Subject: Elephant-trunk robot arm for our laboratory

We are a university group studying how a robot can work in crowded places and hold things by wrapping round them. We need an elephant-trunk arm: a bare trunk that bends all along its length, without skin or gripper. We need one a year.

The trunk leaves its stand horizontally and hangs down when idle. Stretched, it should be at least 800 mm long from mount to tip, and at least 200 mm longer than when drawn in. It must curl under through 180 degrees or more, and bend to the other sides too. Please give it a trunk's section, with an arched back and a slightly hollow underside, tapering to the tip and nowhere wider than 270 mm. The tip carries a 0.1 kg tool on three M3 screws on a 40 mm circle. It must hold this out level for half a minute at a time.

The arm and stand together should stay under 8 kg. Our bench is 900 mm high, with two M8 threaded holes 420 mm apart, 30 mm behind its front edge. Beside the root we need somewhere to clamp lamps, up to 250 mm above the bench. Our measuring camera needs two round white marks on the fixed mount, at least 40 mm across, one facing up and one sideways.

Our supply box gives 7.4 V and 80 A through three XT60 outlets, each fused at 30 A. It has a stop button and room for controls. After a stop the trunk may sink, but nothing may break and it must not reach the floor. Students must be able to change any motor with hand tools, without unthreading the leads. The room is dry and heated.

We understand that your shop welds, turns, mills, bends sheet and prints plastics, and that you buy in castings, mouldings, profiles, circuit boards and catalogue parts.

The designer's answer:

**1. The load that matters: the trunk held level**

Hanging is easy; reaching out level is the hard case. I estimate 2.5 kg beyond the first disc, tool included, centred 0.28 m out: 2.5 × 9.81 × 0.28 = 6.9 N m. Every gram near the tip costs torque at the root, so motors and links must shrink along the trunk.

**2. A trunk that bends and also grows**

- Tendons on a flexible core keep the motors off the trunk. But they only pull, so the 200 mm of growth needs a spring core, which is also soft sideways.
- A chain of universal joints bends but does not lengthen. A slide at the root would need 200 mm of travel behind the mount, and would only shift the whole trunk.
- A disc on three driven legs gives two tilts and a stroke. I stack these units.

In each leg a motor turns a crank, a knee joins it to a coupler, and a ball joins that to the next disc. Seven units give strokes of about 48, 42, 41, 35, 31, 22 and 23 mm, 242 mm in all. They bend toward the belly by about 44, 36, 25, 27, 27, 25 and 28 degrees, 212 in all. Without the last unit, 184 degrees would remain, with almost nothing in hand.

**3. Legs that stay off their dead points**

Crank and coupler are 48/65 mm in units 1 and 2, 38/48 in units 3 and 4, 34/40 in unit 5 and 24/29 in units 6 and 7. At its stretched end each range stops with the knee 20 degrees short of straight, because a straight leg no longer answers to its crank. A tilted unit can reach other dead points, so the controller also limits how far one crank may stand out beyond its neighbours. No mechanical stop does this.

The belly ball of unit 1 sits at 58 mm radius and its back balls at 36. This puts 58 + 36/2 = 76 mm between them in the bending plane.

**4. Motors sized from the root**

Hobby servos bring motor, gears, two output bearings and position sensing in one case, at 7.4 V. I count half the stall torque as rated.

- Unit 1: 6.9 N m / 0.076 m = 91 N in the belly leg, and 91 N × 0.048 m = 4.4 N m at the crank. A 5.5 N m servo is rated 2.75 and fails. A fifth gear stage of 2.4:1 at 91 % makes it 12 N m, rated 6, at 125 degrees/s. Steel gears and an aluminium case go with it.
- Unit 2: about 4.0 N m over 82.5 mm is 48 N, or 2.3 N m at the crank, against 2.75 rated.
- Units 3 to 5: 3 N m servos, rated 1.5. Unit 3 needs an estimated 1.3 N m when level.
- Units 6 and 7: 0.4 N m servos of 20 g, rated 0.2. In unit 6 that carries 0.2 / 0.024 × 0.0435 = 0.36 N m, or 0.37 kg at 0.1 m, more than all that lies beyond it.

**5. Knees that carry weight sideways**

With the trunk level, part of its weight pushes along the knee pins. The large forks are therefore 26 mm wide, with a 14 mm gap. A steel pin turning in printed ABS would wear it, so the pin floats in a brass sleeve in the coupler and an acetal bush in each cheek. A punch through a small hole in one bush drives out the pin and the other bush.

**6. Balls that lean 60 degrees**

Catalogue rod ends tilt some 15 to 25 degrees, far too little. I use narrow-necked studs of 42CrMo4: a 12 mm ball on a 3.5 mm neck in the large size. An acetal seat keeps the ball behind a lip, with its mouth flared outward. Five seats, on the belly of units 1 and 2 and on all of unit 3, are notched because their studs lean further.

**7. Discs, brackets and links for a single arm**

- Discs are milled from ABS sheet, 7 mm at the root and 4 mm at the tip. Aluminium of that thickness would weigh 2.6 times as much. Pockets leave a 1.5 mm floor outside the loaded core.
- The largest disc is 238 × 170 mm, the last 140 × 100.
- Brackets and cranks are printed in ABS. They are deep shapes in batches of three to nine, too few for a mould.
- Couplers are milled from acetal, which grips the stud's thread.

**8. Sixty-three wires through a moving core**

Twenty-one servos with three wires each run as three strands through holes of 30 mm at the root, falling to 18. Each strand is tied to the brackets and bows out between discs by as much as the unit stretches. Each servo has a coupling beside it or on a short loop.

Three boards behind the mount each fuse seven servos; the fuses aren't drawn yet. One outlet sees at most 2 × 6 + 3 × 3.4 + 2 × 1 = 24.2 A, and all three 72.6 A.

**9. Stand and stop**

A slotted 30 mm rail takes the two bench bolts. Two posts carry a 20 mm aluminium block, a spacer plate and the base plate. Two taller uprights reach 290 mm above the bench and offer slots for the lamps.

The level trunk tips the stand with about 13 N m. Over the 13 mm from the bolt line to the front of the rail's flat underside, that is 1 kN, shared by two M8 bolts.

The supply box gets a 24-channel pulse controller, and a contactor that lays 0.1 ohm across the rails at a stop, so the motors brake the fall. Unit 1 then rests with its belly knee on the floor of the fork and its coupler on a rubber buffer.

**Making**

- Rail, posts, uprights: sawn profile, drilled or tapped.
- Block, wall plates, discs, couplers, ball seats: milled.
- Brackets, cranks: printed, then drilled or reamed.
- Sleeves, bushes, studs, cups: turned. Studs are broached and nickel plated; the cups' dishes are milled.
- Marks: laser-cut card, 46 mm across.
- Bought: servos, horns, pins, inserts, screws, corner brackets, connectors, buffer. The boards are etched and soldered.

**Assembly and service**

1. Build the stand and bolt on both wall plates.
2. Build each drive: bracket, inserts, centred servo, horn, crank and first bush.
3. Screw the first three drives on from behind the block.
4. Pass each stud through its seat, drive it into the coupler with a key, and close the bore with its cup.
5. Screw seats and the next drives to each disc while both faces are open to a driver.
6. Add discs from root to tip. Fit pins and second bushes, draw the strands on, then couple and tie them.
7. Fit boards, plugs and marks, then store the servo offsets.

To change a motor, first switch off, lift the trunk by hand onto a table as high as the bench and pushed up to it, and pack up the discs, or up to 2.5 kg will drop onto the strands. Then push out the knee pins on both sides of its disc and let the disc rest on its packing, with the strands still through it. Cut the ties, part the coupling and unscrew the drive. The root drives unscrew from behind the block.

**Check against the brief**

- Level at the stand, hanging when idle: met, the tilts in the drawn pose add up to 89 degrees.
- Length of 800 mm: met, about 915 mm.
- Growth of 200 mm: met, about 242 mm.
- Curl of 180 degrees: met, about 212. Other sides: met, about 20 degrees sideways in unit 4 alone, though unit 1 bends less there.
- Section, taper and 270 mm width: met, 238 mm.
- Tool screws: met, three 3.4 mm holes on a 40 mm circle.
- Level with 0.1 kg for half a minute: torque is within rating in the level case, heating to be tested. At full tilt with the rest stretched level, unit 1 needs an estimated 7.3 N m, above its rated 6 but below stall. Unit 2 needs 4.4 of its 5.5 N m stall, and unit 3 needs 2.7 of its 3. Such poses must be brief. The controller knows them by the crank angles it sets, but still needs a timer that lowers the trunk before a servo gives way; how soon has to be tested, and whether unit 3 can hold them at all. If not, it needs stronger servos, or the controller must bar those poses.
- Mass under 8 kg: met, about 7 kg with all prints solid.
- Bench holes: met, 420 mm apart. Lamp slots: met, up to 290 mm for 250. Camera marks: met, 46 mm for 40, one facing up and one sideways.
- Dry, heated room: met, it suits ABS, acetal and bare steel.
- Supply: met, 24.2 A of 30 an outlet and 72.6 A of 80 in all.
- Clear of the floor: met. Even hanging straight from the mount, 136 mm above the bench, it would reach only about 780 mm below the bench top, which leaves 120 of the 900 mm for the tool.
- Nothing breaks after a stop: missed, and to be tested once disc 2 has its buffers. In a fall from level, discs may bump brackets and studs may dent the lips of unit 2's seats; inspect those afterwards. Disc 2 needs rubber buffers like disc 1's, but smaller, to catch unit 2 before that; their places and heights have to be worked out so that it keeps its 36 degrees. The tip can swing back to the plane of the base plate, so keep that space clear. A bought floor-standing screen goes round the front and both sides, 1.2 m from the mount, which leaves 285 mm beyond the stretched trunk for the tool. It keeps people out of reach while the motors are on, and costs floor space.
- Motor change without unthreading: to be tested on the first arm.

The model that follows doesn't have disc 2's buffers, the boards' fuses or the timer yet. I hold back its release until buffers, fuses, timer and screen are in place; the table can wait for the first motor change.

design.py (build123d, millimetres) builds the pieces and their assembly, and ends with product, the parts list, where each made piece names the folder of its shop programs. Its other words: bodies: what moves as one, the first standing still; joins: how the copies of a body hold; joints: a tree, each at 0 in the pose drawn; stops: copies that meet at the end of a range; loops: pins that close a linkage; cables: drawn only; order: each copy with the way it comes from, and how far; show: about six seconds of the product at work; stands: false if it is held, hung or bolted down; mounted: what a wall, door or bench holds; yearly: how many are made in a year; spec: the ratings, loads, sizes and flows of such a product; drives: what moves each axis; tools: tool points with their payload. Part 1 of 2:

FILE: design.py
"""Elephant-trunk manipulator: seven 3-RRS parallel units in series, on a stand of slotted profiles."""
import math
from collections import defaultdict
from functools import cache
from types import SimpleNamespace as Sizes

from build123d import *


# ---------------------------------------------------------------- sizes

# A drive's pieces share one frame: z is the servo's shaft, z = 0 the leg's middle plane, x runs toward the tip, y outward.
LARGE = Sizes(
    name="Large", stall=5.5, speed=300, amps=6.0, grams=105, fuse=7, wire_d=1.5, coupling="Power",
    # servo
    case_l=54, case_w=26, shaft_in=13.5, case_top=18.5, case_bottom=66, gear_boss_d=22, gear_boss_z=16.5,
    lug_z=32, lug_t=3, lug_l=70, lug_pitch=62, lug_rows=(-7, 7), lug_screw=(2.9, 13), spline_d=8, spline_z=11.5,
    # horn
    horn_d=25, horn_t=3.5, horn_hub_d=13, pilot_d=10, pilot_h=1.5, centre_screw=(3, 8), horn_circle=17, horn_holes=4, crank_screw=(3, 20),
    # bracket
    bracket_w=26, foot=12, wall=4, pad=8, relief=4, relief_l=15, feet=(40, 60), foot_screw=5, insert=(6.4, 5.8), peg_hole=5,
    # crank and coupler
    hub_r=13, hub_w=20, knee_r=13, fork_w=26, fork_gap=14, eye_r=11, coupler_t=8, coupler_w=16,
    # knee
    pin=(4, 26), sleeve_d=9, flange_d=11, bush_d=7, button_d=18, button_h=4, press=0.08, punch_d=2, fork_lead=1, bore_lead=0.5,
    # ball joint
    ball_d=12, neck_d=3.5, collar_d=6.5, stud_l=14, thread_d=4, thread_l=10, key=3, key_hole=3.7,
    seat_l=38, seat_w=26, seat_h=12.5, ball_z=8, mouth_shift=3, seat_pitch=28, seat_screw=(4, 16), cup_h=4.5, spigot_d=7, notch_w=8, notch_z=6)
STANDARD = Sizes(
    name="Standard", stall=3.0, speed=300, amps=3.4, grams=58, fuse=4, wire_d=1.2, coupling="Power",
    case_l=40, case_w=20, shaft_in=10, case_top=16, case_bottom=53, gear_boss_d=16, gear_boss_z=14.5,
    lug_z=26, lug_t=2.5, lug_l=54, lug_pitch=48, lug_rows=(-5, 5), lug_screw=(2.9, 9.5), spline_d=6, spline_z=9,
    horn_d=20, horn_t=3.5, horn_hub_d=9.5, pilot_d=8, pilot_h=1.5, centre_screw=(3, 8), horn_circle=14, horn_holes=4, crank_screw=(2.5, 16),
    bracket_w=18, foot=13, wall=3, pad=8, relief=4, relief_l=11, feet=(33, 48), foot_screw=5, insert=(6.4, 5.8), peg_hole=5,
    hub_r=11, hub_w=15, knee_r=9, fork_w=20, fork_gap=11, eye_r=8, coupler_t=6, coupler_w=11,
    pin=(3, 20), sleeve_d=7, flange_d=8.5, bush_d=5.5, button_d=12, button_h=3.5, press=0.07, punch_d=1.6, fork_lead=1, bore_lead=0.4,
    ball_d=8, neck_d=2.6, collar_d=5, stud_l=11, thread_d=3, thread_l=8, key=2, key_hole=2.5,
    seat_l=28, seat_w=19, seat_h=8.5, ball_z=5.5, mouth_shift=2.5, seat_pitch=20, seat_screw=(3, 12), cup_h=3.2, spigot_d=5, notch_w=5, notch_z=2)
SMALL = Sizes(
    name="Small", stall=0.4, speed=400, amps=1.0, grams=20, fuse=1.5, wire_d=1.2, coupling="Lead",
    case_l=29, case_w=13, shaft_in=6.5, case_top=11, case_bottom=38.5, gear_boss_d=11, gear_boss_z=10,
    lug_z=18.5, lug_t=2, lug_l=39, lug_pitch=34.5, lug_rows=(0,), lug_screw=(2.2, 6.5), spline_d=4.6, spline_z=6,
    horn_d=15, horn_t=2.5, horn_hub_d=7.5, pilot_d=5.5, pilot_h=1, centre_screw=(2, 6), horn_circle=10, horn_holes=2, crank_screw=(2, 10),
    bracket_w=13, foot=8, wall=2.5, pad=6, relief=3.5, relief_l=9, feet=(27, 37), foot_screw=3, insert=(4, 4), peg_hole=3,
    hub_r=8.5, hub_w=10, knee_r=6.5, fork_w=13, fork_gap=7, eye_r=5.5, coupler_t=5, coupler_w=8,
    pin=(2, 14), sleeve_d=5, flange_d=6.5, bush_d=4, button_d=9, button_h=2.5, press=0.06, punch_d=1.2, fork_lead=0.6, bore_lead=0.3,
    ball_d=6, neck_d=2, collar_d=4.2, stud_l=8, thread_d=2.5, thread_l=6.5, key=1.5, key_hole=1.9,
    seat_l=22, seat_w=14, seat_h=6.2, ball_z=4.2, mouth_shift=1.5, seat_pitch=15, seat_screw=(2.5, 10), cup_h=2.5, spigot_d=4)
# The first unit holds the whole trunk out. Its servos have the large one's motor and outline, but a fifth gear stage
# (2.4:1 at 91 %, which makes 720:1 of 300:1), steel gears and an aluminium case
ROOT = Sizes(**vars(LARGE) | dict(name="Root", stall=12, speed=125, grams=150))

LARGE_LINKS = Sizes(name="Large", size=LARGE, crank=48, coupler=65)
LONG_LINKS = Sizes(name="Long", size=STANDARD, crank=38, coupler=48)
SHORT_LINKS = Sizes(name="Short", size=STANDARD, crank=34, coupler=40)
SMALL_LINKS = Sizes(name="Small", size=SMALL, crank=24, coupler=29)

# servo_r: radius of the crank axes. ball_r: radius of the balls, of the two back legs and of the belly leg.
# span, tilt: the pose, height of the balls' centre and bend toward the belly. Crank angles count from the unit's axis outward.
# stretch, fold: the cranks' ends of range, back and belly; at stretch a knee is still 20 degrees short of straight.
# spread: the most by which, at work, the controller lets a back crank, and the belly crank, stand further out than the unit's straightest.
# Within it no leg comes near a dead point, no stud touches its seat and no disc a bracket
UNITS = {
    1: Sizes(servo=ROOT, links=LARGE_LINKS, servo_r=20, ball_r=(36, 58), span=127, tilt=44, stretch=(22, 32), fold=(90, 125), spread=(18, 56)),
    2: Sizes(servo=LARGE, links=LARGE_LINKS, servo_r=20, ball_r=(55, 55), span=124.5, tilt=32, stretch=(30, 30), fold=(90, 126), spread=(40, 55)),
    3: Sizes(servo=STANDARD, links=LONG_LINKS, servo_r=32, ball_r=(47, 47), span=120.5, tilt=3.5, stretch=(22, 22), fold=(90, 90), spread=(36, 36)),
    4: Sizes(servo=STANDARD, links=LONG_LINKS, servo_r=17, ball_r=(42, 42), span=104.5, tilt=6, stretch=(29, 29), fold=(90, 100), spread=(40, 40)),
    5: Sizes(servo=STANDARD, links=SHORT_LINKS, servo_r=17, ball_r=(39, 39), span=88, tilt=0, stretch=(29, 29), fold=(90, 100), spread=(40, 40)),
    6: Sizes(servo=SMALL, links=SMALL_LINKS, servo_r=13, ball_r=(29, 29), span=67, tilt=3, stretch=(29, 29), fold=(90, 100), spread=(40, 40)),
    7: Sizes(servo=SMALL, links=SMALL_LINKS, servo_r=13, ball_r=(27, 27), span=64.5, tilt=0.5, stretch=(27, 27), fold=(90, 100), spread=(40, 40))}
CURL_FROM, CURL_SPREAD = 56.5, 68  # with both back cranks beyond this angle, the first unit's belly crank may spread this far
# In setting up, each crank runs its whole range alone. In the first three units the other two go to these angles first.
MIDWAY = {1: {"near": 61, "belly": 86, "far": 61}, 2: {"near": 70, "belly": 70, "far": 70}, 3: {"near": 58, "belly": 58, "far": 58}}
LEGS = {"near": 120, "belly": 0, "far": 240}

# A disc's frame: x toward the belly, z toward the tip, origin on its root face and on the next unit's axis.
# scale, shift: of the trunk's section. step: how far the seats' circle lies behind the origin. hole: for the leads.
# core: radius that stays solid, out to the brackets' back walls. screw: length of the brackets' screws.
DISCS = {
    1: Sizes(t=7, scale=1.19, shift=-7, step=16, hole=30, core=72, screw=12),
    2: Sizes(t=7, scale=1.14, shift=-4, step=5, hole=30, core=70, screw=12),
    3: Sizes(t=5, scale=1.00, shift=-2, step=0, hole=26, core=62, screw=10),
    4: Sizes(t=4, scale=0.92, shift=-3, step=2, hole=26, core=62, screw=10),
    5: Sizes(t=4, scale=0.85, shift=-3, step=4, hole=24, core=45, screw=8),
    6: Sizes(t=4, scale=0.76, shift=2, step=0, hole=18, core=34, screw=8),
    7: Sizes(t=4, scale=0.70, shift=6, step=0, hole=18, core=26)}
BACK_X, BACK_R, FLANK_R, BELLY_R = 62, 70, 260, 260  # the trunk's section at scale 1
LOBE_X, LOBE_Y, LOBE_R = 53, 72, 28
DISC_EDGE, LEAD_EDGE = 0.3, 1  # broken edges of the rim, and of the leads' hole
POCKET_RIM, POCKET_R, POCKET_FLOOR, LAND, RIB = 3, 5.5, 1.5, 2, 6  # pockets that lighten the plates, and the land left round a bracket
TOOL_CIRCLE, TOOL_SCREW = 40, 3  # three screws for a tool on the last disc
# Without power the first unit sinks 2 degrees and rests: its belly knee folds onto the floor of the fork, and the coupler lies on a buffer of the first disc.
# The other units hang free
REST_CRANK, KNEE_STOP = 125.6, 147
BUFFER_X, BUFFER_D, BUFFER_H, BUFFER_STUD = 70, 15, 12, (4, 6)

SERVO_PLAY = 0.25  # at each end of the case, in its bracket
PEG_H, PEG_PLAY, PEG_HOLE_DEPTH = 2, 0.3, 2.5
INSERT_ROOM = 1.2
SADDLE_L, SADDLE_H, SADDLE_W, SADDLE_TUNNEL = 6, 3, 2.5, (3, 1.4)  # for a cable tie
SPLINE_TEETH, SPLINE_DEPTH = 25, 0.25
PILOT_PLAY = 0.1
HORN_SCREW_PLAY = 0.2  # in the crank: about a degree each way at the shaft, until the screws are tight
EYE_ROOM, KNEE_END_PLAY, SLEEVE_PLAY, BUSH_PLAY = 1, 0.4, 0.03, 0.1  # a bush closes by 0.04 as it is pressed in
BLACK_BUSHES = [(3, "belly"), (4, "belly")]  # on the servo's side of these knees
BALL_PLAY, CUP_PLAY, SPIGOT_H = 0.08, 0.1, 3
MOUTH_ANGLE, FLARE_ANGLE = 66, 60  # the seat's lip on the ball and its flare, from the seat's axis
NOTCH_FAN, NOTCHED = 15, [(1, "belly"), (2, "belly"), (3, "near"), (3, "belly"), (3, "far")]  # seats whose studs lean furthest
NECK_FILLET, THREAD_RELIEF = 0.5, 1.2
CLEARANCE = {2: 2.4, 2.5: 2.9, 3: 3.4, 4: 4.5, 5: 5.5, 6: 6.6, 8: 9}
PITCH = {2: 0.4, 2.5: 0.45, 3: 0.5, 4: 0.7, 5: 0.8, 6: 1, 8: 1.25}
CAP_HEAD = {2: (3.8, 1.5), 2.5: (4.5, 2), 3: (5.5, 2.5), 4: (7, 3), 6: (10, 5), 8: (13, 6)}  # ISO 4762: diameter, key
BUTTON_HEAD = {3: (5.7, 1.65, 2), 5: (9.5, 2.75, 3)}  # ISO 7380: diameter, height, key
PAN_HEAD = {2: (4, 1.6), 2.2: (4.2, 1.8), 2.9: (5.5, 2.4), 3: (5.6, 2.4)}

# The wall plates and the block lie in the frame of a disc: x down, z out of the wall.
BENCH_Z = 470.3  # above the lowest point of the hanging trunk
AXIS_Z = BENCH_Z + 136
BASE_W, BASE_UP, BASE_DOWN, BASE_T, ROOT_HOLE = 168, 80, 94, 5, 30
BACKING_W, BACKING_T, BACKING_R = 182, 10, 14
BLOCK_W, BLOCK_UP, BLOCK_DOWN, BLOCK_T = 194, 83, 101, 20
BOLT_W, BOLT_UP, BOLT_DOWN = 100, 41, 69
BOLT_SLEEVE_D, BOLT_SLEEVE_BORE, BOLT_SLEEVE_EDGE, WASHER_D, WASHER_T, BOLT_L = 13, 8.5, 0.3, 22, 1.6, 35
WALL_RIM, WALL_HUB, BASE_POCKET, BLOCK_POCKET = 7, 22, 3, 9
EDGE_HOLE_D, EDGE_HOLE_DEPTH = 2.5, 4  # in the base plate's top edge
ROOT_SCREW, ROOT_SCREW_HOLE = (5, 40), 6  # the first brackets are screwed through both plates to the block
BLOCK_SCREW_X, BLOCK_SINK_D, BLOCK_SCREW_SINK = (-22, 53), 11, 8
SIDE_HOLE_X, SIDE_HOLE_DEPTH, SPACER_THREAD, TAP_ROOM = 80, 12, 7, 2
TARGET_D, TARGET_T, TARGET_X = 46, 0.5, 10
PROFILE, PROFILE_R, SLOT_W, SLOT_LIP, SLOT_ROOM, SLOT_WALL, SLOT_DEPTH, CORE_D = 30, 2, 8, 2.2, 16.5, 3, 9, 6.8  # 30 x 30, slot 8
RAIL_L, UPRIGHT_L, POST_L = 460, 260, 143
UPRIGHT_Y, POST_Y, BENCH_Y = 125, 82, (-210, 210)
END_THREAD, END_SINK_D = 24, 14
GUSSET, GUSSET_W, GUSSET_T, GUSSET_HOLE = 45, 28, 4.5, 26
WALL_T = BASE_T + BACKING_T + BLOCK_T
STAND_X = WALL_T + PROFILE / 2

# A junction board for each side's seven servos, behind the block and clear of the root screws
VOLTS = 7.4
BOARD_W, BOARD_H, BOARD_T, BOARD_R, BOARD_SCREWS, SPACER_L, SPACER_STUD = 94, 48, 1.6, 2, (84, 40), 10, 6
BOARD_PLACES = {"near": (-32, -42, 0), "belly": (-32, 42, 180), "far": (76, 0, 90)}  # down, across, turn
INLET_Y, INLET_PITCH, INLET_PIN, INLET_SIZE = -18, 7.2, 4.5, (15.5, 8.1, 16)  # XT60
HEADER_STEP, HEADER_Y, PIN_PITCH, PIN_HOLE, HEADER_PIN, PLUG_H = 13, 5.5, 3.96, 1.7, 1.14, 13.3  # JST VH
HEADER_W, HEADER_H, HEADER_BACK, HEADER_FRONT, RAMP_W, RAMP_H, RAMP_T, BARB = 11.8, 3.2, 4.8, 2, 9.4, 9.4, 1.2, 0.5

# Leads. Each side's run together as a strand, which passes through every disc and is tied twice to every bracket of that side, clear of the cranks.
# Between a bracket and the next disc it bows out, midway between two legs, by as much as that unit stretches; so no wire slides
WIRE_RINGS = {1: (3.4, 0), 2: (3.4, 120), 3: (3.4, 240), 4: (2, 0), 5: (2, 120), 6: (2, 240), 7: (0.75, 0)}  # a lead's place in its strand (radius, angle)
WIRE_GAP, WIRE_BEND, GROMMET = 0.15, 4.7, (4, 6)
WIRE_COLOURS = ("white", "red", "black")  # signal, supply, ground
TIES = {"Wide": 4.2, "Middle": 2.6, "Narrow": 1.4}  # radius of the strand that each is drawn round
TIE_W, TIE_T, TIE_HEAD = 2.5, 1, (4, 3.5, 4.5)
SLOT_ANGLE, BOW_ANGLE = 75, 62  # from a strand's leg to its place in a disc's hole, and to its bow
BOWS = {1: 66, 2: 61, 3: 43, 4: 45, 5: 43, 6: 31}  # how far from the unit's axis
BUSH_BORE, BUSH_L, BUSH_FLANGE, BUSH_GRIP = 22, 10, (36, 2), 0.4
# Some leads take their slack another way: (unit, side): the leads' units, whether they start at the foot's tie, and places (outward, sideways, along) at the near leg.
DETOURS = {
    (1, "belly"): ((2, 3, 4, 5), True, [(50, -14, 16), (52, 4, 24), (46, 20, 42), (42, 24, 62), (39, 24, 84), (24, 14, 101)]),
    (2, "near"): ((3,), False, [(20, 14, 7), (37, 23, 13), (40, 40, 28), (40, 46, 47), (39, 36, 68), (34, 25, 88), (16, 18, 108)]),
    (4, "near"): ((6, 7), True, [(0, 52, 18), (4, 64, 36), (13, 76, 58), (20, 85, 82), (20, 66, 85), (15, 44, 82), (8, 22, 86)])}
# Each servo's own lead ends in a keyed coupling beside its case. Two of the last hang out in loops, through places (disc, outward, sideways, along) at the near leg.
COUPLING_SIZES = {"Power": Sizes(l=24, w=13, t=5.5, pitch=3.5), "Lead": Sizes(l=30, w=10.5, t=4, pitch=2.54)}  # MR30, JR
LOOPS = {(7, "near"): [(6, 16, 9, 6), (6, 32, 13, 5), "coupling", (6, 36, 22, 54), (6, 20, 32, 53)],
         (7, "belly"): [(6, 16, -11, 8), (6, 34, -15, 15), (7, 50, -15, -22), (7, 51, -18, -4), "coupling",
                        (7, 49, -76, -4), (7, 44, -80, -18), (7, 32, -66, -22), (6, 24, -42, 52)]}
HANGING = {(7, "near"): Sizes(disc=6, at=(41, 16, 29), turn=(0, 0, 30)), (7, "belly"): Sizes(disc=7, at=(47, -47, 3), turn=(90, 0, 0))}

MIN = (Align.CENTER, Align.CENTER, Align.MIN)
MAX = (Align.CENTER, Align.CENTER, Align.MAX)


# ---------------------------------------------------------------- sizes that follow from others

def polar(radius, angle):
    return Vector(radius * math.cos(math.radians(angle)), radius * math.sin(math.radians(angle)))


def shaft_height(s):
    """From the disc to the servo's shaft."""
    return s.foot + SERVO_PLAY + s.case_l - s.shaft_in


def bracket_height(s):
    return s.foot + s.case_l + 2 * SERVO_PLAY + s.pad


def lug_holes(s):
    middle = s.shaft_in - s.case_l / 2
    return [(middle + side * s.lug_pitch / 2, y) for side in (-1, 1) for y in s.lug_rows]


def horn_holes(s):
    return [polar(s.horn_circle / 2, 45 + 360 * k / s.horn_holes) for k in range(s.horn_holes)]


def lead_z(s):
    """Where the lead leaves the case."""
    return s.case_bottom - s.relief_l / 2


def grommet_end(s):
    return s.shaft_in + s.relief - 1


def saddles(s):
    """On a bracket's inner face, (x, z, turn): one on the foot, where the strand runs along the disc, and one on the arm, where it has turned toward the tip."""
    return {"foot": (s.foot - SADDLE_L / 2 - shaft_height(s), s.lug_z + SADDLE_L / 2, 0),
            "arm": (s.shaft_in + SERVO_PLAY + s.pad / 2, s.case_bottom - s.relief_l - s.relief, 90)}


def flank(links):
    """Ends of a coupler's flank, at the eye and at the stud."""
    s = links.size
    return Vector(0, s.coupler_w / 2 + 1), Vector(links.coupler - s.stud_l, s.coupler_t / 2)


def flare_apex(s):
    """Height in the seat of the cone that flares its mouth."""
    lip = polar(s.ball_d / 2, MOUTH_ANGLE)
    return s.ball_z + lip.X - lip.Y / math.tan(math.radians(FLARE_ANGLE))


def foot_holes(n):
    """On the plate that carries unit n: the brackets' screws, and their pegs."""
    unit = UNITS[n]
    feet = unit.links.size.feet
    spot = lambda angle, t: polar(unit.servo_r, angle) + polar(t, angle + 90)
    return [spot(a, t) for a in LEGS.values() for t in feet], [spot(a, sum(feet) / 2) for a in LEGS.values()]


def seat_holes(n):
    """On disc n: the seats' screws, and the cups' spigots."""
    unit = UNITS[n]
    spot = lambda angle, t: Vector(-DISCS[n].step, 0) + polar(unit.ball_r[angle == LEGS["belly"]], angle) + polar(t, angle + 90)
    half = unit.links.size.seat_pitch / 2
    return [spot(a, t) for a in LEGS.values() for t in (-half, half)], [spot(a, 0) for a in LEGS.values()]


def tool_holes():
    return [polar(TOOL_CIRCLE / 2, angle + 60) for angle in LEGS.values()]


def trunk_arcs(n):
    """Disc n's rim, counter-clockwise: (start, end, centre, radius), the radius negative where it is hollow."""
    back, lobe = Vector(BACK_R - BACK_X, 0), Vector(LOBE_X, LOBE_Y)
    gap, a, b = lobe - back, FLANK_R - BACK_R, FLANK_R - LOBE_R
    along, way = (a * a - b * b + gap.length ** 2) / (2 * gap.length), gap.normalized()
    flank = back + way * along + Vector(way.Y, -way.X) * math.sqrt(a * a - along * along)
    belly = Vector(LOBE_X + math.sqrt((BELLY_R + LOBE_R) ** 2 - LOBE_Y ** 2), 0)
    p, q, r = (lobe + (belly - lobe).normalized() * LOBE_R, flank + (lobe - flank).normalized() * FLANK_R,
               flank + (back - flank).normalized() * FLANK_R)
    m = lambda v: Vector(v.X, -v.Y)
    arcs = [(r, m(r), back, BACK_R), (m(r), m(q), m(flank), FLANK_R), (m(q), m(p), m(lobe), LOBE_R),
            (m(p), p, belly, -BELLY_R), (p, q, lobe, LOBE_R), (q, r, flank, FLANK_R)]
    disc = DISCS[n]
    return [(*(v * disc.scale + Vector(disc.shift, 0) for v in arc[:3]), arc[3] * disc.scale) for arc in arcs]


def stud_outline(s):
    """Corners (radius, z) of a ball stud, from the crown to the tip."""
    ball, neck, collar, screw = (s.ball_d - BALL_PLAY) / 2, s.neck_d / 2, s.collar_d / 2, s.thread_d / 2
    crown = 0.8 * s.key
    blend = Vector(neck + NECK_FILLET, math.sqrt((ball + NECK_FILLET) ** 2 - (neck + NECK_FILLET) ** 2))
    root, tip = screw - 0.7 * PITCH[s.thread_d], s.stud_l + s.thread_l
    return Sizes(ball=ball, blend=blend, crown=Vector(crown, -math.sqrt(ball ** 2 - crown ** 2)), throat=blend * (ball / blend.length),
                 shank=[(neck, blend.Y), (neck, s.stud_l - 0.5 - collar + neck), (collar, s.stud_l - 0.5), (collar, s.stud_l),
                        (root, s.stud_l), (root, s.stud_l + THREAD_RELIEF), (screw, s.stud_l + THREAD_RELIEF),
                        (screw, tip - screw + root), (root, tip)])


def profile_slots():
    """Corners of the four T-slots."""
    face = PROFILE / 2
    floor = SLOT_ROOM / 2 - (SLOT_DEPTH - SLOT_LIP - SLOT_WALL)
    half = [(face, SLOT_W / 2), (face - SLOT_LIP, SLOT_W / 2), (face - SLOT_LIP, SLOT_ROOM / 2),
            (face - SLOT_LIP - SLOT_WALL, SLOT_ROOM / 2), (face - SLOT_DEPTH, floor)]
    slot = [(x, -y) for x, y in half] + half[::-1]
    return [[polar(x, a) + polar(y, a + 90) for x, y in slot] for a in (0, 90, 180, 270)]


BOLTS = [(x, y) for x in (-BOLT_UP, BOLT_DOWN) for y in (-BOLT_W / 2, BOLT_W / 2)]
BLOCK_SCREWS = [(x, y) for x in BLOCK_SCREW_X for y in (-POST_Y, POST_Y)]
BOARD_HOLES = [(i * BOARD_SCREWS[0] / 2, j * BOARD_SCREWS[1] / 2) for i in (-1, 1) for j in (-1, 1)]
SPACER_HOLES = [tuple(Vector(down, across) + polar(x, turn) + polar(y, turn + 90))[:2] for down, across, turn in BOARD_PLACES.values() for x, y in BOARD_HOLES]
HEADERS = {n: ((len(UNITS) / 2 + 0.5 - n) * HEADER_STEP, HEADER_Y) for n in UNITS}
EDGE_HOLES = [(-BASE_UP, side * BOLT_W / 2, BASE_T / 2) for side in (-1, 1)]
FRAME_Y = (-UPRIGHT_Y, -POST_Y, POST_Y, UPRIGHT_Y)


# ---------------------------------------------------------------- discs and wall plates

def drilled_hole(d, depth):
    """What a drill takes away, from z = 0 down."""
    with BuildPart() as hole:
        with BuildSketch(Plane.XZ):
            Polygon((0, 0), (0, -depth - 0.3 * d), (d / 2, -depth), (d / 2, 0), align=None)
        revolve(axis=Axis.Z)
    return hole.part


def footprints(n):
    """Of unit n's brackets on their plate: (place, length, width)."""
    unit, s = UNITS[n], UNITS[n].links.size
    back = s.case_bottom + SERVO_PLAY + s.wall
    return [(Rot(0, 0, angle) * Pos(unit.servo_r, (s.lug_z + back) / 2), s.bracket_w, back - s.lug_z) for angle in LEGS.values()]


def pockets(outline, rim, rounds, lands):
    """All of an outline but its rim, the rounds (place, radius) and the lands (place, length, width), with corners that a cutter can make."""
    with BuildSketch() as reach:
        add(outline)
        offset(amount=-rim - POCKET_R)
        for at, radius in rounds:
            with Locations(at):
                Circle(radius + POCKET_R, mode=Mode.SUBTRACT)
        for at, length, width in lands:
            with Locations(at):
                RectangleRounded(length + 2 * (LAND + POCKET_R), width + 2 * (LAND + POCKET_R), LAND + POCKET_R, mode=Mode.SUBTRACT)
    with BuildSketch() as cut:
        offset([face for face in reach.faces() if face.area > POCKET_R ** 2], amount=POCKET_R)
    return cut.sketch


def trunk_section(n):
    with BuildSketch() as section:
        with BuildLine():  # the far lobe mirrors the near one
            for start, end, centre, radius in trunk_arcs(n):
                ThreePointArc(start, centre + ((start + end) / 2 - centre).normalized() * abs(radius), end)
        make_face()
    return section.sketch


def disc_pockets(n):
    """In the first disc's root face and in the others' tip faces, outside the core, the seats and the brackets"""
    d, s = DISCS[n], UNITS[n].links.size
    lands = [(Pos(at) * Rot(0, 0, angle), s.seat_w - LAND, s.seat_l - LAND) for at, angle in zip(seat_holes(n)[1], LEGS.values())]
    lands += [(Pos(LOBE_X * d.scale, 0), 2 * LOBE_X * d.scale, RIB - 2 * LAND), *(footprints(n + 1) if n + 1 in UNITS else [])]
    return pockets(trunk_section(n), POCKET_RIM, [(Pos(0, 0), d.core)], lands)


def disc(n):
    """Carries unit n's ball seats on its root face and the next unit's brackets on its tip face; the last one is drilled for a tool."""
    d, s, (seat_screws, spigots) = DISCS[n], UNITS[n].links.size, seat_holes(n)
    with BuildPart() as part:
        extrude(trunk_section(n), amount=d.t, dir=(0, 0, 1))
        chamfer(part.edges().filter_by(GeomType.CIRCLE), DISC_EDGE)
        with BuildSketch(Plane.XZ):
            r = d.hole / 2
            Polygon((0, 0), (r + LEAD_EDGE, 0), (r, LEAD_EDGE), (r, d.t - LEAD_EDGE), (r + LEAD_EDGE, d.t), (0, d.t), align=None)
        revolve(axis=Axis.Z, mode=Mode.SUBTRACT)
        extrude(Plane.XY.offset(0 if n == 1 else POCKET_FLOOR) * disc_pockets(n), amount=d.t - POCKET_FLOOR, dir=(0, 0, 1), mode=Mode.SUBTRACT)
        with Locations(Pos(0, 0, d.t)):
            with Locations(*seat_screws):
                Hole(CLEARANCE[s.seat_screw[0]] / 2)
            with Locations(*spigots):
                Hole(s.spigot_d / 2)
            if n + 1 in UNITS:
                after, (feet, pegs) = UNITS[n + 1].links.size, foot_holes(n + 1)
                with Locations(*feet):
                    Hole(CLEARANCE[after.foot_screw] / 2)
                with Locations(*pegs):
                    Hole(after.peg_hole / 2, PEG_HOLE_DEPTH)
            else:
                with Locations(*tool_holes()):
                    Hole(CLEARANCE[TOOL_SCREW] / 2)
            if n == 1:
                with Locations((BUFFER_X, 0)):
                    Hole(BUFFER_STUD[0] / 2)
    return part.part


def make_disc_1(): return disc(1)
def make_disc_2(): return disc(2)
def make_disc_3(): return disc(3)
def make_disc_4(): return disc(4)
def make_disc_5(): return disc(5)
def make_disc_6(): return disc(6)
def make_disc_7(): return disc(7)


def wall_pockets(bosses=()):
    """Between the brackets and the bolts, which all bear on the block through solid plastic"""
    with BuildSketch() as outline:
        with Locations(((BASE_DOWN - BASE_UP) / 2, 0)):
            Rectangle(BASE_UP + BASE_DOWN, BASE_W)
    ribs = [(Rot(0, 0, angle) * Pos(ROOT_HOLE / 2, BASE_W / 2), RIB - 2 * LAND, BASE_W) for angle in LEGS.values()]
    ribs += [(Pos(x + math.copysign(BOLT_W / 2, x), y), BOLT_W, RIB - 2 * LAND) for x, y in BOLTS]
    return pockets(outline.sketch, WALL_RIM, [(Pos(0, 0), WALL_HUB), *((Pos(*at), WASHER_D / 2) for at in BOLTS), *bosses], footprints(1) + ribs)


def block_pockets():
    """Under those of the wall plates, clear of the block's screws; their floor takes the spacers' threads"""
    return wall_pockets([(Pos(*at), BLOCK_SINK_D / 2 + LAND) for at in BLOCK_SCREWS])


def make_base_plate():
    feet, pegs = foot_holes(1)
    with BuildPart() as part:
        with BuildSketch():
            with Locations(((BASE_DOWN - BASE_UP) / 2, 0)):
                Rectangle(BASE_UP + BASE_DOWN, BASE_W)
            Circle(ROOT_HOLE / 2, mode=Mode.SUBTRACT)
        extrude(amount=BASE_T)
        chamfer(part.edges().group_by(Axis.Z)[-1], DISC_EDGE)
        extrude(wall_pockets(), amount=BASE_POCKET, dir=(0, 0, 1), mode=Mode.SUBTRACT)
        with Locations(Pos(0, 0, BASE_T)):
            with Locations(*BOLTS):
                Hole(BOLT_SLEEVE_D / 2)
            with Locations(*feet):
                Hole(CLEARANCE[ROOT_SCREW[0]] / 2)
            with Locations(*pegs):
                Hole(LARGE.peg_hole / 2, PEG_HOLE_DEPTH)
        with Locations(*[Pos(*at) * Rot(0, -90, 0) for at in EDGE_HOLES]):
            add(drilled_hole(EDGE_HOLE_D, EDGE_HOLE_DEPTH), mode=Mode.SUBTRACT)
    return part.part


def make_backing_plate():
    """Spacer between the base plate and the block."""
    with BuildPart() as part:
        with BuildSketch():
            with Locations(((BASE_DOWN - BASE_UP) / 2, 0)):
                RectangleRounded(BASE_UP + BASE_DOWN, BACKING_W, BACKING_R)
            Circle(ROOT_HOLE / 2, mode=Mode.SUBTRACT)
        extrude(amount=BACKING_T)
        chamfer(part.edges().group_by(Axis.Z)[-1], DISC_EDGE)
        extrude(wall_pockets(), amount=BACKING_T, dir=(0, 0, 1), mode=Mode.SUBTRACT)
        with Locations(*BOLTS):
            Hole(BOLT_SLEEVE_D / 2)
        with Locations(*foot_holes(1)[0]):
            Hole(ROOT_SCREW_HOLE / 2)
    return part.part


def make_bolt_sleeve():
    """Lines up the two plastic plates, and stops the washer once it has squeezed them by 0.1"""
    with BuildPart() as part:
        Cylinder(BOLT_SLEEVE_D / 2 - 0.15, BASE_T + BACKING_T - 0.1, align=MIN)
        chamfer(part.edges().filter_by(GeomType.CIRCLE), BOLT_SLEEVE_EDGE)
        Hole(BOLT_SLEEVE_BORE / 2)
    return part.part


def make_target():
    """Paper disc for the measuring camera."""
    with BuildPart() as part:
        Cylinder(TARGET_D / 2, TARGET_T, align=MIN)
    return part.part


# ---------------------------------------------------------------- stand

def tapped_hole(d, thread, depth):
    """What a blind tapped hole takes away, from z = 0 down."""
    core = (d - PITCH[d]) / 2
    with BuildPart() as hole:
        with BuildSketch(Plane.XZ):
            Polygon((0, 0), (0, -depth - 0.6 * core), (core, -depth), (core, -thread), (d / 2, -thread), (d / 2, 0), align=None)
        revolve(axis=Axis.Z)
    return hole.part


def make_mount_block():
    with BuildPart() as part:
        with BuildSketch():
            with Locations(((BLOCK_DOWN - BLOCK_UP) / 2, 0)):
                Rectangle(BLOCK_UP + BLOCK_DOWN, BLOCK_W)
            Circle(ROOT_HOLE / 2, mode=Mode.SUBTRACT)
        extrude(amount=BLOCK_T)
        chamfer(part.edges().group_by(Axis.Z)[-1], DISC_EDGE)
        extrude(Plane.XY.offset(BLOCK_T) * block_pockets(), amount=BLOCK_POCKET, dir=(0, 0, -1), mode=Mode.SUBTRACT)
        with Locations(Pos(0, 0, BLOCK_T)):
            with Locations(*BOLTS):
                Hole(8 / 2)
            with Locations(*BLOCK_SCREWS):
                CounterBoreHole(CLEARANCE[6] / 2, BLOCK_SINK_D / 2, BLOCK_SCREW_SINK)
            with Locations(*foot_holes(1)[0]):
                Hole(ROOT_SCREW_HOLE / 2)
        with Locations(*[Pos(x, y) * Rot(180, 0, 0) for x, y in SPACER_HOLES]):
            add(tapped_hole(3, SPACER_THREAD, SPACER_THREAD + TAP_ROOM), mode=Mode.SUBTRACT)
        with Locations(*[Pos(SIDE_HOLE_X, side * BLOCK_W / 2, BLOCK_T / 2) * Rot(-90 * side, 0, 0) for side in (-1, 1)]):
            add(tapped_hole(6, SIDE_HOLE_DEPTH, SIDE_HOLE_DEPTH + TAP_ROOM), mode=Mode.SUBTRACT)
    return part.part


def profile_section():
    with BuildSketch() as section:
        RectangleRounded(PROFILE, PROFILE, PROFILE_R)
        for corners in profile_slots():
            Polygon(*corners[::-1], align=None, mode=Mode.SUBTRACT)
        Circle(CORE_D / 2, mode=Mode.SUBTRACT)
    return section.sketch


def column(length):
    """A length of profile, tapped M8 at its foot."""
    with BuildPart() as part:
        extrude(profile_section(), amount=length)
        Cylinder(8 / 2, END_THREAD, align=MIN, mode=Mode.SUBTRACT)
    return part.part


def make_upright(): return column(UPRIGHT_L)
def make_post(): return column(POST_L)


def make_rail():
    """Lies along z with its underside toward +x."""
    with BuildPart() as part:
        extrude(profile_section(), amount=RAIL_L / 2, both=True)
        with Locations(*[Pos(PROFILE / 2, 0, z) * Rot(0, 90, 0) for z in FRAME_Y]):
            CounterBoreHole(CLEARANCE[8] / 2, END_SINK_D / 2, SLOT_DEPTH)
        with Locations(*[Pos(PROFILE / 2, 0, z) * Rot(0, 90, 0) for z in BENCH_Y]):  # for M8 bolts into the bench
            Hole(CLEARANCE[8] / 2)
    return part.part


def make_corner_bracket():
    with BuildPart() as part:
        with BuildSketch(Plane.XZ):
            Polygon((0, 0), (GUSSET, 0), (GUSSET, GUSSET_T), (GUSSET_T, GUSSET), (0, GUSSET), align=None)
        extrude(amount=GUSSET_W / 2, both=True)
        with Locations((GUSSET_T, 0, GUSSET_T)):
            Box(GUSSET, GUSSET_W - 6, GUSSET, align=(Align.MIN, Align.CENTER, Align.MIN), mode=Mode.SUBTRACT)
        with Locations(Pos(GUSSET_HOLE, 0, GUSSET_T), Pos(GUSSET_T, 0, GUSSET_HOLE) * Rot(0, 90, 0)):
            Hole(CLEARANCE[6] / 2, GUSSET_T)
    return part.part


def make_slot_nut():
    """M6 for slot 8; z = 0 is the profile's face and y the slot's run."""
    half = [(SLOT_W / 2 - 0.2, -0.7), (SLOT_W / 2 - 0.2, -SLOT_LIP), (7.5, -SLOT_LIP), (7.5, -5), (5.5, -7)]
    with BuildPart() as part:
        with BuildSketch(Plane.XZ):
            Polygon(*[(-x, z) for x, z in half], *half[::-1], align=None)
        extrude(amount=8, both=True)
        Hole(6 / 2)
    return part.part


# ---------------------------------------------------------------- servos, horns and brackets

def spline(s):
    with BuildSketch() as teeth:
        Polygon(*[polar(s.spline_d / 2 - SPLINE_DEPTH * (k % 2), 180 * k / SPLINE_TEETH) for k in range(2 * SPLINE_TEETH)], align=None)
    return teeth.sketch


def servo(s):
    """The case, in three parts, with motor, gears, potentiometer and board inside. Four long screws close it."""
    middle = s.shaft_in - s.case_l / 2
    with BuildPart() as part:
        with BuildSketch(Plane.XY.offset(s.case_top)), Locations((middle, 0)):
            RectangleRounded(s.case_l, s.case_w, 1.5)
        extrude(amount=s.case_bottom - s.case_top)
        chamfer(part.edges().group_by(Axis.Z)[0] + part.edges().group_by(Axis.Z)[-1], 0.8)
        for z in (s.lug_z + 2, s.case_bottom - 5):  # seams
            with BuildSketch(Plane.XY.offset(z)), Locations((middle, 0)):
                Rectangle(s.case_l + 1, s.case_w + 1)
                RectangleRounded(s.case_l - 0.5, s.case_w - 0.5, 1.25, mode=Mode.SUBTRACT)
            extrude(amount=0.4, mode=Mode.SUBTRACT)
        if s is STANDARD:  # panel for the label
            with Locations((middle, s.case_w / 2, (s.lug_z + s.case_bottom - 3) / 2)):
                Box(0.7 * s.case_l, 0.5, s.case_bottom - s.lug_z - 9, mode=Mode.SUBTRACT)
        with BuildSketch(Plane.XY.offset(s.case_bottom)):  # the screws' heads, sunk in the bottom
            head = 0.16 * s.case_w
            with Locations((middle, 0)), GridLocations(s.case_l - head - 3, s.case_w - head - 3, 2, 2):
                Circle(head / 2 + 0.3)
                Circle(head / 2, mode=Mode.SUBTRACT)
                Rectangle(0.6 * head, 0.15 * head)
                Rectangle(0.15 * head, 0.6 * head)
        extrude(amount=-0.8, mode=Mode.SUBTRACT)
        with BuildSketch(Plane.XY.offset(s.gear_boss_z)):
            Circle(s.gear_boss_d / 2)
            with Locations((-s.gear_boss_d / 2, 0)):
                SlotCenterToCenter(s.gear_boss_d / 2, 0.6 * s.gear_boss_d)
        extrude(amount=s.case_top - s.gear_boss_z)
        with BuildSketch(Plane.XY.offset(s.lug_z - s.lug_t)):
            with Locations((middle, 0)):
                RectangleRounded(s.lug_l, s.case_w - 1, 1.5)
            with Locations(*lug_holes(s)):
                Circle(s.lug_screw[0] / 2 + 0.3, mode=Mode.SUBTRACT)
            with Locations(*[(x + math.copysign(s.lug_screw[0], x - middle), y) for x, y in lug_holes(s)]):  # the holes are slit to the ends
                Rectangle(2 * s.lug_screw[0], s.lug_screw[0] / 2, mode=Mode.SUBTRACT)
        extrude(amount=s.lug_t)
        if len(s.lug_rows) > 1:  # a rib on each lug
            with BuildSketch(Plane.XZ):
                for side in (-1, 1):
                    foot, end, z = middle + side * s.case_l / 2, middle + side * s.lug_l / 2, s.lug_z - s.lug_t
                    Polygon(*[(foot, z), (foot, z - s.lug_t), (end, z)][::side], align=None)
            extrude(amount=s.lug_t / 4, both=True)
        with Locations((s.shaft_in, 0, lead_z(s))):  # grommet
            Box(grommet_end(s) - s.shaft_in, *GROMMET, align=(Align.MIN, Align.CENTER, Align.CENTER))
        with Locations((0, 0, s.gear_boss_z)):
            Cylinder(s.spline_d / 2 + 0.04, s.lug_z - s.gear_boss_z, align=MIN, mode=Mode.SUBTRACT)
    return part.part


def servo_output(s):
    """Splined shaft, on two ball bearings in the case."""
    d, length = s.centre_screw
    with BuildPart() as part:
        with Locations((0, 0, s.gear_boss_z - 0.5)):
            Cylinder(s.spline_d / 2, s.lug_z - s.gear_boss_z + 0.45, align=MIN)
        extrude(Plane.XY.offset(s.spline_z) * spline(s), amount=s.gear_boss_z - 0.5 - s.spline_z)
        with Locations((0, 0, s.spline_z)):
            Cylinder(d / 2, length, align=MIN, mode=Mode.SUBTRACT)
    return part.part


def horn(s):
    face = s.hub_w / 2
    with BuildPart() as part:
        with BuildSketch(Plane.XZ):
            pilot, screw = (s.pilot_d - PILOT_PLAY) / 2, s.centre_screw[0] / 2 + 0.1
            Polygon((screw, face - s.pilot_h), (pilot - 0.3, face - s.pilot_h), (pilot, face - s.pilot_h + 0.3), (pilot, face),
                    (s.horn_d / 2, face), (s.horn_d / 2, face + s.horn_t), (s.horn_hub_d / 2, face + s.horn_t),
                    (s.horn_hub_d / 2, s.gear_boss_z - 0.6), (screw, s.gear_boss_z - 0.6), align=None)
        revolve(axis=Axis.Z)
        extrude(Plane.XY.offset(s.spline_z) * spline(s), amount=s.gear_boss_z, mode=Mode.SUBTRACT)
        with Locations(Pos(0, 0, face + s.horn_t)), Locations(*horn_holes(s)):
            Hole(s.crank_screw[0] / 2, s.horn_t)
    return part.part


def insert_depth(s):
    return s.insert[1] + INSERT_ROOM


def bracket(s):
    """A U round the servo's bottom and ends; the case slides in from the inner side, its grommet through the relief and its lead into the notch."""
    sole, back = -shaft_height(s), s.case_bottom + SERVO_PLAY + s.wall
    top, near, far = sole + bracket_height(s), sole + s.foot, s.shaft_in + SERVO_PLAY
    floor, step = back - s.wall, s.case_bottom - s.relief_l
    with BuildPart() as part:
        with BuildSketch(Plane.XZ) as outline:
            Polygon((sole, s.lug_z), (near, s.lug_z), (near, floor), (far + s.relief, floor), (far + s.relief, step + 1.5),
                    (far, step), (far, s.lug_z), (top, s.lug_z), (top, back), (sole, back), align=None)
            fillet(outline.vertices().group_by(Axis.X)[-1].sort_by(Axis.Y)[-1], s.wall)
        extrude(amount=s.bracket_w / 2, both=True)
        with BuildSketch(Plane.YZ.offset(far)), Locations((GROMMET[0] / 2 - s.bracket_w / 2, lead_z(s))):  # notch
            RectangleRounded(s.bracket_w, GROMMET[1], 1)
        extrude(amount=s.pad, mode=Mode.SUBTRACT)
        with Locations(*[Pos(x, -s.bracket_w / 2, z) * Rot(90, 0, turn) for x, z, turn in saddles(s).values()]):
            Box(SADDLE_W, SADDLE_L, SADDLE_H, align=MIN)
            Box(SADDLE_W, *SADDLE_TUNNEL, align=MIN, mode=Mode.SUBTRACT)
        with Locations(*[Pos(x, y, s.lug_z) * Rot(180, 0, 0) for x, y in lug_holes(s)]):
            Hole(round(0.8 * s.lug_screw[0], 1) / 2, s.lug_screw[1] - s.lug_t + 1)
        with Locations(*[Pos(sole, 0, z) * Rot(0, -90, 0) for z in s.feet]):  # for heat-set inserts
            add(drilled_hole(s.insert[0], insert_depth(s)), mode=Mode.SUBTRACT)
        with BuildSketch(Plane((sole, 0, sum(s.feet) / 2), z_dir=(-1, 0, 0))):  # peg
            Circle((s.peg_hole - PEG_PLAY) / 2)
        extrude(amount=PEG_H)
        chamfer(part.edges().group_by(Axis.X)[0], 0.4)
    return part.part


def make_root_servo(): return servo(ROOT)
def make_large_servo(): return servo(LARGE)
def make_standard_servo(): return servo(STANDARD)
def make_small_servo(): return servo(SMALL)
def make_root_servo_output(): return servo_output(ROOT)
def make_large_servo_output(): return servo_output(LARGE)
def make_standard_servo_output(): return servo_output(STANDARD)
def make_small_servo_output(): return servo_output(SMALL)
def make_large_horn(): return horn(LARGE)
def make_standard_horn(): return horn(STANDARD)
def make_small_horn(): return horn(SMALL)
def make_large_bracket(): return bracket(LARGE)
def make_standard_bracket(): return bracket(STANDARD)
def make_small_bracket(): return bracket(SMALL)


# ---------------------------------------------------------------- cranks, couplers and knees

def crank(links):
    """Hub on the horn, fork at the knee. The slot's root stops the coupler's eye at the pin, and its floor the coupler's flank when the knee is fully folded."""
    s, length = links.size, links.crank
    lean = 90 - math.degrees(math.asin((s.hub_r - s.knee_r) / length))
    root, end, screw = length - s.eye_r - EYE_ROOM, length + s.hub_r, s.crank_screw[0]
    first, last = (Vector(length, 0) + Vector(at.X, -at.Y).rotate(Axis.Z, -KNEE_STOP) for at in flank(links))
    floor = [first + (last - first) * share for share in ((root - first.X) / (last - first).X, (-s.hub_r - 1 - first.Y) / (last - first).Y)]
    with BuildPart() as part:
        with BuildSketch():
            with BuildLine():
                hub, knee = polar(s.hub_r, lean), Vector(length, 0) + polar(s.knee_r, lean)
                ThreePointArc(hub, (-s.hub_r, 0), (hub.X, -hub.Y))
                Line((hub.X, -hub.Y), (knee.X, -knee.Y))
                ThreePointArc((knee.X, -knee.Y), (length + s.knee_r, 0), knee)
                Line(knee, hub)
            make_face()
        extrude(amount=s.fork_w / 2, both=True)
        with BuildSketch(Plane.XZ):  # the hub is narrower than the fork
            waist = [(-end, s.hub_w / 2), (s.horn_d / 2 + 1, s.hub_w / 2), (length - s.knee_r - 1, s.fork_w / 2), (end, s.fork_w / 2)]
            Polygon(*[(x, -z) for x, z in waist], *waist[::-1], align=None)
        extrude(amount=end, both=True, mode=Mode.INTERSECT)
        with BuildSketch():
            Polygon((root, s.hub_r + 1), *floor, (end + 1, -s.hub_r - 1), (end + 1, s.hub_r + 1), align=None)
            with Locations((length, 0)):
                Circle(s.eye_r + EYE_ROOM)
        extrude(amount=s.fork_gap / 2, both=True, mode=Mode.SUBTRACT)
        cheeks = [face for face in part.faces().filter_by(Plane.XY) if abs(abs(face.center().Z) - s.fork_gap / 2) < 0.01]
        chamfer([edge for face in cheeks for edge in face.edges().filter_by(GeomType.CIRCLE) if abs(edge.radius - s.knee_r) < 0.01], s.fork_lead)
        with Locations(Pos(0, 0, -s.hub_w / 2) * Rot(180, 0, 0)):  # the screws' heads sink into the hub
            CounterBoreHole(s.pilot_d / 2, (s.horn_circle + CAP_HEAD[screw][0] + 0.6) / 2, screw)
        with Locations(*horn_holes(s)):
            Hole((screw + HORN_SCREW_PLAY) / 2)
        with Locations((length, 0)):
            Hole(s.bush_d / 2)
        with Locations((0, 0, s.hub_w / 2)):
            CounterSinkHole(s.pilot_d / 2, s.pilot_d / 2 + 0.3, s.pilot_h, 90)
        with Locations(Pos(length, 0, s.fork_w / 2), Pos(length, 0, -s.fork_w / 2) * Rot(180, 0, 0)):
            CounterSinkHole(s.bush_d / 2, s.bush_d / 2 + s.bore_lead, s.fork_w / 2, 90)
    return part.part


def coupler(links):
    """Eye at the knee, tapering to the ball stud's thread. Acetal springs back behind the tap, and so grips the stud."""
    s, (eye, tip) = links.size, flank(links)
    with BuildPart() as part:
        with BuildSketch() as outline:
            Circle(s.eye_r)
            Polygon((eye.X, -eye.Y), (tip.X, -tip.Y), tip, eye, align=None)
            fillet([v for v in outline.vertices() if 0 < v.X < s.eye_r and abs(v.Y) > 1], s.eye_r / 2)
        extrude(amount=s.coupler_t / 2, both=True)
        with Locations(Pos(0, 0, -s.coupler_t / 2) * Rot(180, 0, 0)):
            CounterSinkHole(s.sleeve_d / 2, s.sleeve_d / 2 + 0.3, counter_sink_angle=90)
        with Locations(Pos(tip.X, 0) * Rot(0, 90, 0)):
            add(tapped_hole(s.thread_d, s.thread_l + 1, s.thread_l + 1 + TAP_ROOM), mode=Mode.SUBTRACT)
    return part.part


def sleeve_outline(s):
    """Corners (radius, z) of the knee's sleeve, from its flange to its lead-in."""
    end, face, r = (s.fork_gap - KNEE_END_PLAY) / 2, s.coupler_t / 2, (s.sleeve_d + s.press) / 2
    return [(s.flange_d / 2, -end), (s.flange_d / 2, -face), (r, -face), (r, end - 0.5), (r - 0.25, end)]


def knee_sleeve(s):
    """Pressed through the coupler's eye; spaces it in the fork and turns on the pin. Its knurl is drawn smooth"""
    corners, bore = sleeve_outline(s), (s.pin[0] + SLEEVE_PLAY) / 2
    with BuildPart() as part:
        with BuildSketch(Plane.XZ):
            end, mouth = corners[-1][1], bore + s.bore_lead
            Polygon((bore, s.bore_lead - end), (mouth, -end), *corners, (mouth, end), (bore, end - s.bore_lead), align=None)
        revolve(axis=Axis.Z)
    return part.part


def bush_outline(s):
    """Corners (radius, z) of the knee's bush, from its button to its lead-in; z = 0 bears on the fork."""
    r, length = (s.bush_d + s.press) / 2, (s.fork_w - s.fork_gap) / 2 - 0.2
    return [(s.button_d / 2 - 0.5, -s.button_h), (s.button_d / 2, -s.button_h + 0.5), (s.button_d / 2, 0), (r, 0), (r, length - 0.5), (r - 0.2, length)]


def bush_floor(s):
    return (s.fork_w - s.pin[1]) / 2 - 0.5


def knee_bush(s):
    """Pressed into the fork, where its head is the button; the pin floats between two of these bushes.
    A punch through one button drives the pin and the other bush out. Its knurl is drawn smooth"""
    corners, bore = bush_outline(s), (s.pin[0] + BUSH_PLAY) / 2
    with BuildPart() as part:
        with BuildSketch(Plane.XZ):
            end, punch = corners[-1][1], s.punch_d / 2
            Polygon((punch, -s.button_h), *corners, (bore + s.bore_lead, end), (bore, end - s.bore_lead), (bore, bush_floor(s)), (punch, bush_floor(s)), align=None)
        revolve(axis=Axis.Z)
    return part.part


def make_large_crank(): return crank(LARGE_LINKS)
def make_long_crank(): return crank(LONG_LINKS)
def make_short_crank(): return crank(SHORT_LINKS)
def make_small_crank(): return crank(SMALL_LINKS)
def make_large_coupler(): return coupler(LARGE_LINKS)
def make_long_coupler(): return coupler(LONG_LINKS)
def make_short_coupler(): return coupler(SHORT_LINKS)
def make_small_coupler(): return coupler(SMALL_LINKS)
def make_large_knee_sleeve(): return knee_sleeve(LARGE)
def make_standard_knee_sleeve(): return knee_sleeve(STANDARD)
def make_small_knee_sleeve(): return knee_sleeve(SMALL)
def make_large_knee_bush(): return knee_bush(LARGE)
def make_standard_knee_bush(): return knee_bush(STANDARD)
def make_small_knee_bush(): return knee_bush(SMALL)


# ---------------------------------------------------------------- ball joints

def ball_stud(s):
    """Narrow-necked ball with a hexagon socket in its crown"""
    o = stud_outline(s)
    with BuildPart() as part:
        with BuildSketch(Plane.XZ):
            with BuildLine():
                ThreePointArc(o.crown, (o.ball, 0), o.throat)
                RadiusArc(o.throat, o.shank[0], NECK_FILLET)
                Polyline(*o.shank, (0, o.shank[-1][1]), (0, o.crown.Y), o.crown)
            make_face()
        revolve(axis=Axis.Z)
        with BuildSketch(Plane.XY.offset(o.crown.Y)):
            RegularPolygon(s.key / 2, 6, major_radius=False)
        extrude(amount=s.key, mode=Mode.SUBTRACT)
        with BuildSketch(Plane.XZ):  # room for the broach's chips
            Polygon((0, o.crown.Y), (s.key / 2, o.crown.Y), (s.key / 2, o.crown.Y + 1.4 * s.key), (0, o.crown.Y + 1.7 * s.key), align=None)
        revolve(axis=Axis.Z, mode=Mode.SUBTRACT)
    return part.part

def ball_seat(s, notched=False):
    """The ball goes in from the disc's side and is kept by the lip. The mouth flares outward (+x), where the coupler leans most."""
    apex, rise = flare_apex(s), s.seat_h - flare_apex(s)
    spread = rise * math.tan(math.radians(FLARE_ANGLE))
    with BuildPart() as part:
        Box(s.seat_w, s.seat_l, s.seat_h, align=MIN)
        with BuildSketch(Plane.XZ):
            with BuildLine():
                Polyline((0, s.ball_z + s.ball_d / 2), (0, 0), (s.ball_d / 2 + 0.3, 0), (s.ball_d / 2, 0.3), (s.ball_d / 2, s.ball_z))
                CenterArc((0, s.ball_z), s.ball_d / 2, 0, 90)
            make_face()
        revolve(axis=Axis.Z, mode=Mode.SUBTRACT)
        with Locations((0, 0, apex), (s.mouth_shift, 0, apex)):
            Cone(0, spread, rise, align=MIN, mode=Mode.SUBTRACT)
        with BuildSketch(Plane.YZ):
            Polygon((0, apex), (spread, s.seat_h), (-spread, s.seat_h), align=None)
        extrude(amount=s.mouth_shift, mode=Mode.SUBTRACT)
        # The notch lets the stud lie flat when the trunk curls. The standard seat's is so deep that, when the trunk
        # falls without power, the coupler lands on the disc's rim and the stud's neck stays clear
        if notched:
            with BuildSketch(Plane.XY.offset(s.notch_z)):
                for angle in (-NOTCH_FAN, NOTCH_FAN):
                    with Locations(polar(s.seat_w / 2, angle)):
                        SlotCenterToCenter(s.seat_w, s.notch_w, rotation=angle)
            extrude(amount=s.seat_h, mode=Mode.SUBTRACT)
        with GridLocations(0, s.seat_pitch, 1, 2):
            Hole(s.seat_screw[0] / 2)
    return part.part


def cup_outline(s):
    """Corners (radius, z) of the ball's cup, from its rim to its spigot; z = 0 bears on the disc."""
    r, spigot = (s.ball_d - CUP_PLAY) / 2, (s.spigot_d - CUP_PLAY) / 2
    return [(r - 0.2, s.cup_h), (r, s.cup_h - 0.2), (r, 0), (spigot, 0), (spigot, 0.4 - SPIGOT_H), (spigot - 0.4, -SPIGOT_H)]


def ball_cup(s):
    """Backs the ball, and centres the seat on the disc. A key reaches the stud through it, from the disc's tip face"""
    with BuildPart() as part:
        with BuildSketch(Plane.XZ):
            Polygon((0, -SPIGOT_H), *cup_outline(s)[::-1], (0, s.cup_h), align=None)
        revolve(axis=Axis.Z)
        with Locations((0, 0, s.ball_z)):
            Sphere(s.ball_d / 2, mode=Mode.SUBTRACT)
        Hole(s.key_hole / 2)
    return part.part


def make_rest_buffer():
    """Rubber on a steel plate with a stud; z = 0 lies on the disc."""
    with BuildPart() as part:
        Cylinder(BUFFER_D / 2, BUFFER_H, align=MIN)
        fillet(part.edges().group_by(Axis.Z)[-1], 0.5)
        Cylinder(BUFFER_STUD[0] / 2, BUFFER_STUD[1], align=MAX)
    return part.part


def make_large_ball_stud(): return ball_stud(LARGE)
def make_standard_ball_stud(): return ball_stud(STANDARD)
def make_small_ball_stud(): return ball_stud(SMALL)
def make_large_ball_seat(): return ball_seat(LARGE)
def make_standard_ball_seat(): return ball_seat(STANDARD)
def make_small_ball_seat(): return ball_seat(SMALL)
def make_large_notched_ball_seat(): return ball_seat(LARGE, notched=True)
def make_standard_notched_ball_seat(): return ball_seat(STANDARD, notched=True)
def make_large_ball_cup(): return ball_cup(LARGE)
def make_standard_ball_cup(): return ball_cup(STANDARD)
def make_small_ball_cup(): return ball_cup(SMALL)


# ---------------------------------------------------------------- junction boards, plugs and ties

def make_junction_board():
    with BuildPart() as part:
        with BuildSketch():
            RectangleRounded(BOARD_W, BOARD_H, BOARD_R)
            with Locations(*BOARD_HOLES):
                Circle(3.2 / 2, mode=Mode.SUBTRACT)
            with Locations(*HEADERS.values()), GridLocations(PIN_PITCH, 0, 3, 1):
                Circle(PIN_HOLE / 2, mode=Mode.SUBTRACT)
            with Locations((0, INLET_Y)), GridLocations(INLET_PITCH, 0, 2, 1):
                Circle(INLET_PIN / 2, mode=Mode.SUBTRACT)
        extrude(amount=BOARD_T)
    return part.part


def make_power_inlet():
    """XT60 with pins; its shroud is keyed by two bevels at the minus pole. z = 0 lies on the board."""
    with BuildPart() as part:
        Box(*INLET_SIZE, align=MIN)
        chamfer(part.edges().filter_by(Axis.Z).group_by(Axis.X)[0], 2.5)
        with BuildSketch(Plane.XY.offset(INLET_SIZE[2])):
            offset(part.faces().sort_by(Axis.Z)[-1].moved(Pos(0, 0, -INLET_SIZE[2])), amount=-0.8)
        extrude(amount=-8, mode=Mode.SUBTRACT)
        with GridLocations(INLET_PITCH, 0, 2, 1):
            Cylinder(3.5 / 2, INLET_SIZE[2] - 1, align=MIN)
            Cylinder((INLET_PIN - 0.2) / 2, 4, align=MAX)
    return part.part


def make_servo_header():
    """JST B3P-VH: three pins, and a wall at +y that keys the plug and carries the ramp for its latch. z = 0 lies on the board."""
    wall = HEADER_FRONT + RAMP_T
    with BuildPart() as part:
        with Locations((0, (HEADER_FRONT - HEADER_BACK) / 2)):
            Box(HEADER_W, HEADER_FRONT + HEADER_BACK, HEADER_H, align=MIN)
        with BuildSketch(Plane.YZ):
            Polygon((HEADER_FRONT, 0), (wall, 0), (wall, RAMP_H - 2), (wall + BARB, RAMP_H - 2), (wall, RAMP_H), (HEADER_FRONT, RAMP_H), align=None)
        extrude(amount=RAMP_W / 2, both=True)
        with Locations((0, 0, -3.7)), GridLocations(PIN_PITCH, 0, 3, 1):
            Box(HEADER_PIN, HEADER_PIN, 3.7 + HEADER_H + 7.7, align=MIN)
    return part.part


def make_servo_plug():
    """JST VHR-3N; a thumb on the lever frees its latch. z = 0 lies on the header's base."""
    front, hook, root = HEADER_FRONT - 0.1, RAMP_H - 2.1 - HEADER_H, RAMP_H + 1 - HEADER_H
    tip, latch = HEADER_FRONT + RAMP_T + 0.1, HEADER_FRONT + RAMP_T + BARB + 0.1
    with BuildPart() as part:
        with Locations((0, (front - HEADER_BACK) / 2)):
            Box(HEADER_W, front + HEADER_BACK, PLUG_H, align=MIN)
        with BuildSketch(Plane.YZ):
            Polygon((front, root), (latch, root), (latch, hook), (tip, hook), (latch, hook - 2), (latch + 1, hook - 2), (latch + 1, PLUG_H),
                    (latch, PLUG_H), (latch, root + 1), (front, root + 1), align=None)
        extrude(amount=RAMP_W / 4, both=True)
        with GridLocations(PIN_PITCH, 0, 3, 1):  # the contacts grip the pins
            Box(HEADER_PIN - 0.03, HEADER_PIN - 0.03, 9, align=MIN, mode=Mode.SUBTRACT)
    return part.part


def coupling(c):
    """A plug in its shroud, which two bevels key; the wires run along z."""
    with BuildPart() as part:
        with Locations((0, 0, -c.l / 2)):
            Box(c.w, c.t, 0.6 * c.l, align=MIN)
        chamfer(part.edges().filter_by(Axis.Z).group_by(Axis.Y)[0], 0.25 * c.t)
        Box(3 * c.pitch + 0.3, c.t - 1.5, c.l)
        with GridLocations(c.pitch, 0, 3, 1):
            Cylinder(0.3 * c.pitch, c.l, mode=Mode.SUBTRACT)
    return part.part


def make_power_coupling(): return coupling(COUPLING_SIZES["Power"])
def make_lead_coupling(): return coupling(COUPLING_SIZES["Lead"])


def cable_tie(radius):
    """Drawn tight round a strand along z and the bar of a saddle at +x, and cut off at its head."""
    corner = Vector(radius + SADDLE_H - SADDLE_TUNNEL[1], SADDLE_W / 2)
    touch = polar(radius, math.degrees(math.atan2(corner.Y, corner.X) + math.acos(radius / corner.length)))
    with BuildPart() as part:
        with BuildSketch(mode=Mode.PRIVATE) as inside:
            with BuildLine():
                ThreePointArc(touch, (-radius, 0), (touch.X, -touch.Y))
                Polyline((touch.X, -touch.Y), (corner.X, -corner.Y), corner, touch)
            make_face()
        with BuildSketch():
            offset(inside.sketch, amount=TIE_T)
        extrude(amount=TIE_W / 2, both=True)
        with Locations((-1, -radius - TIE_HEAD[1] / 2)):
            Box(*TIE_HEAD)
        extrude(inside.sketch, amount=TIE_HEAD[2], both=True, mode=Mode.SUBTRACT)
    return part.part


def make_wide_cable_tie(): return cable_tie(TIES["Wide"])
def make_middle_cable_tie(): return cable_tie(TIES["Middle"])
def make_narrow_cable_tie(): return cable_tie(TIES["Narrow"])


def make_lead_bush():
    """z = 0 lies on the block; the rubber is squeezed in its hole."""
    with BuildPart() as part:
        Cylinder(BUSH_FLANGE[0] / 2, BUSH_FLANGE[1], align=MAX)
        Cylinder((ROOT_HOLE + BUSH_GRIP) / 2, BUSH_L, align=MIN)
        chamfer(part.edges().group_by(Axis.Z)[-1], 1)
        Hole(BUSH_BORE / 2)
        fillet([edge for edge in part.edges().filter_by(GeomType.CIRCLE) if edge.radius < ROOT_HOLE / 2 - 2], 1.5)
    return part.part
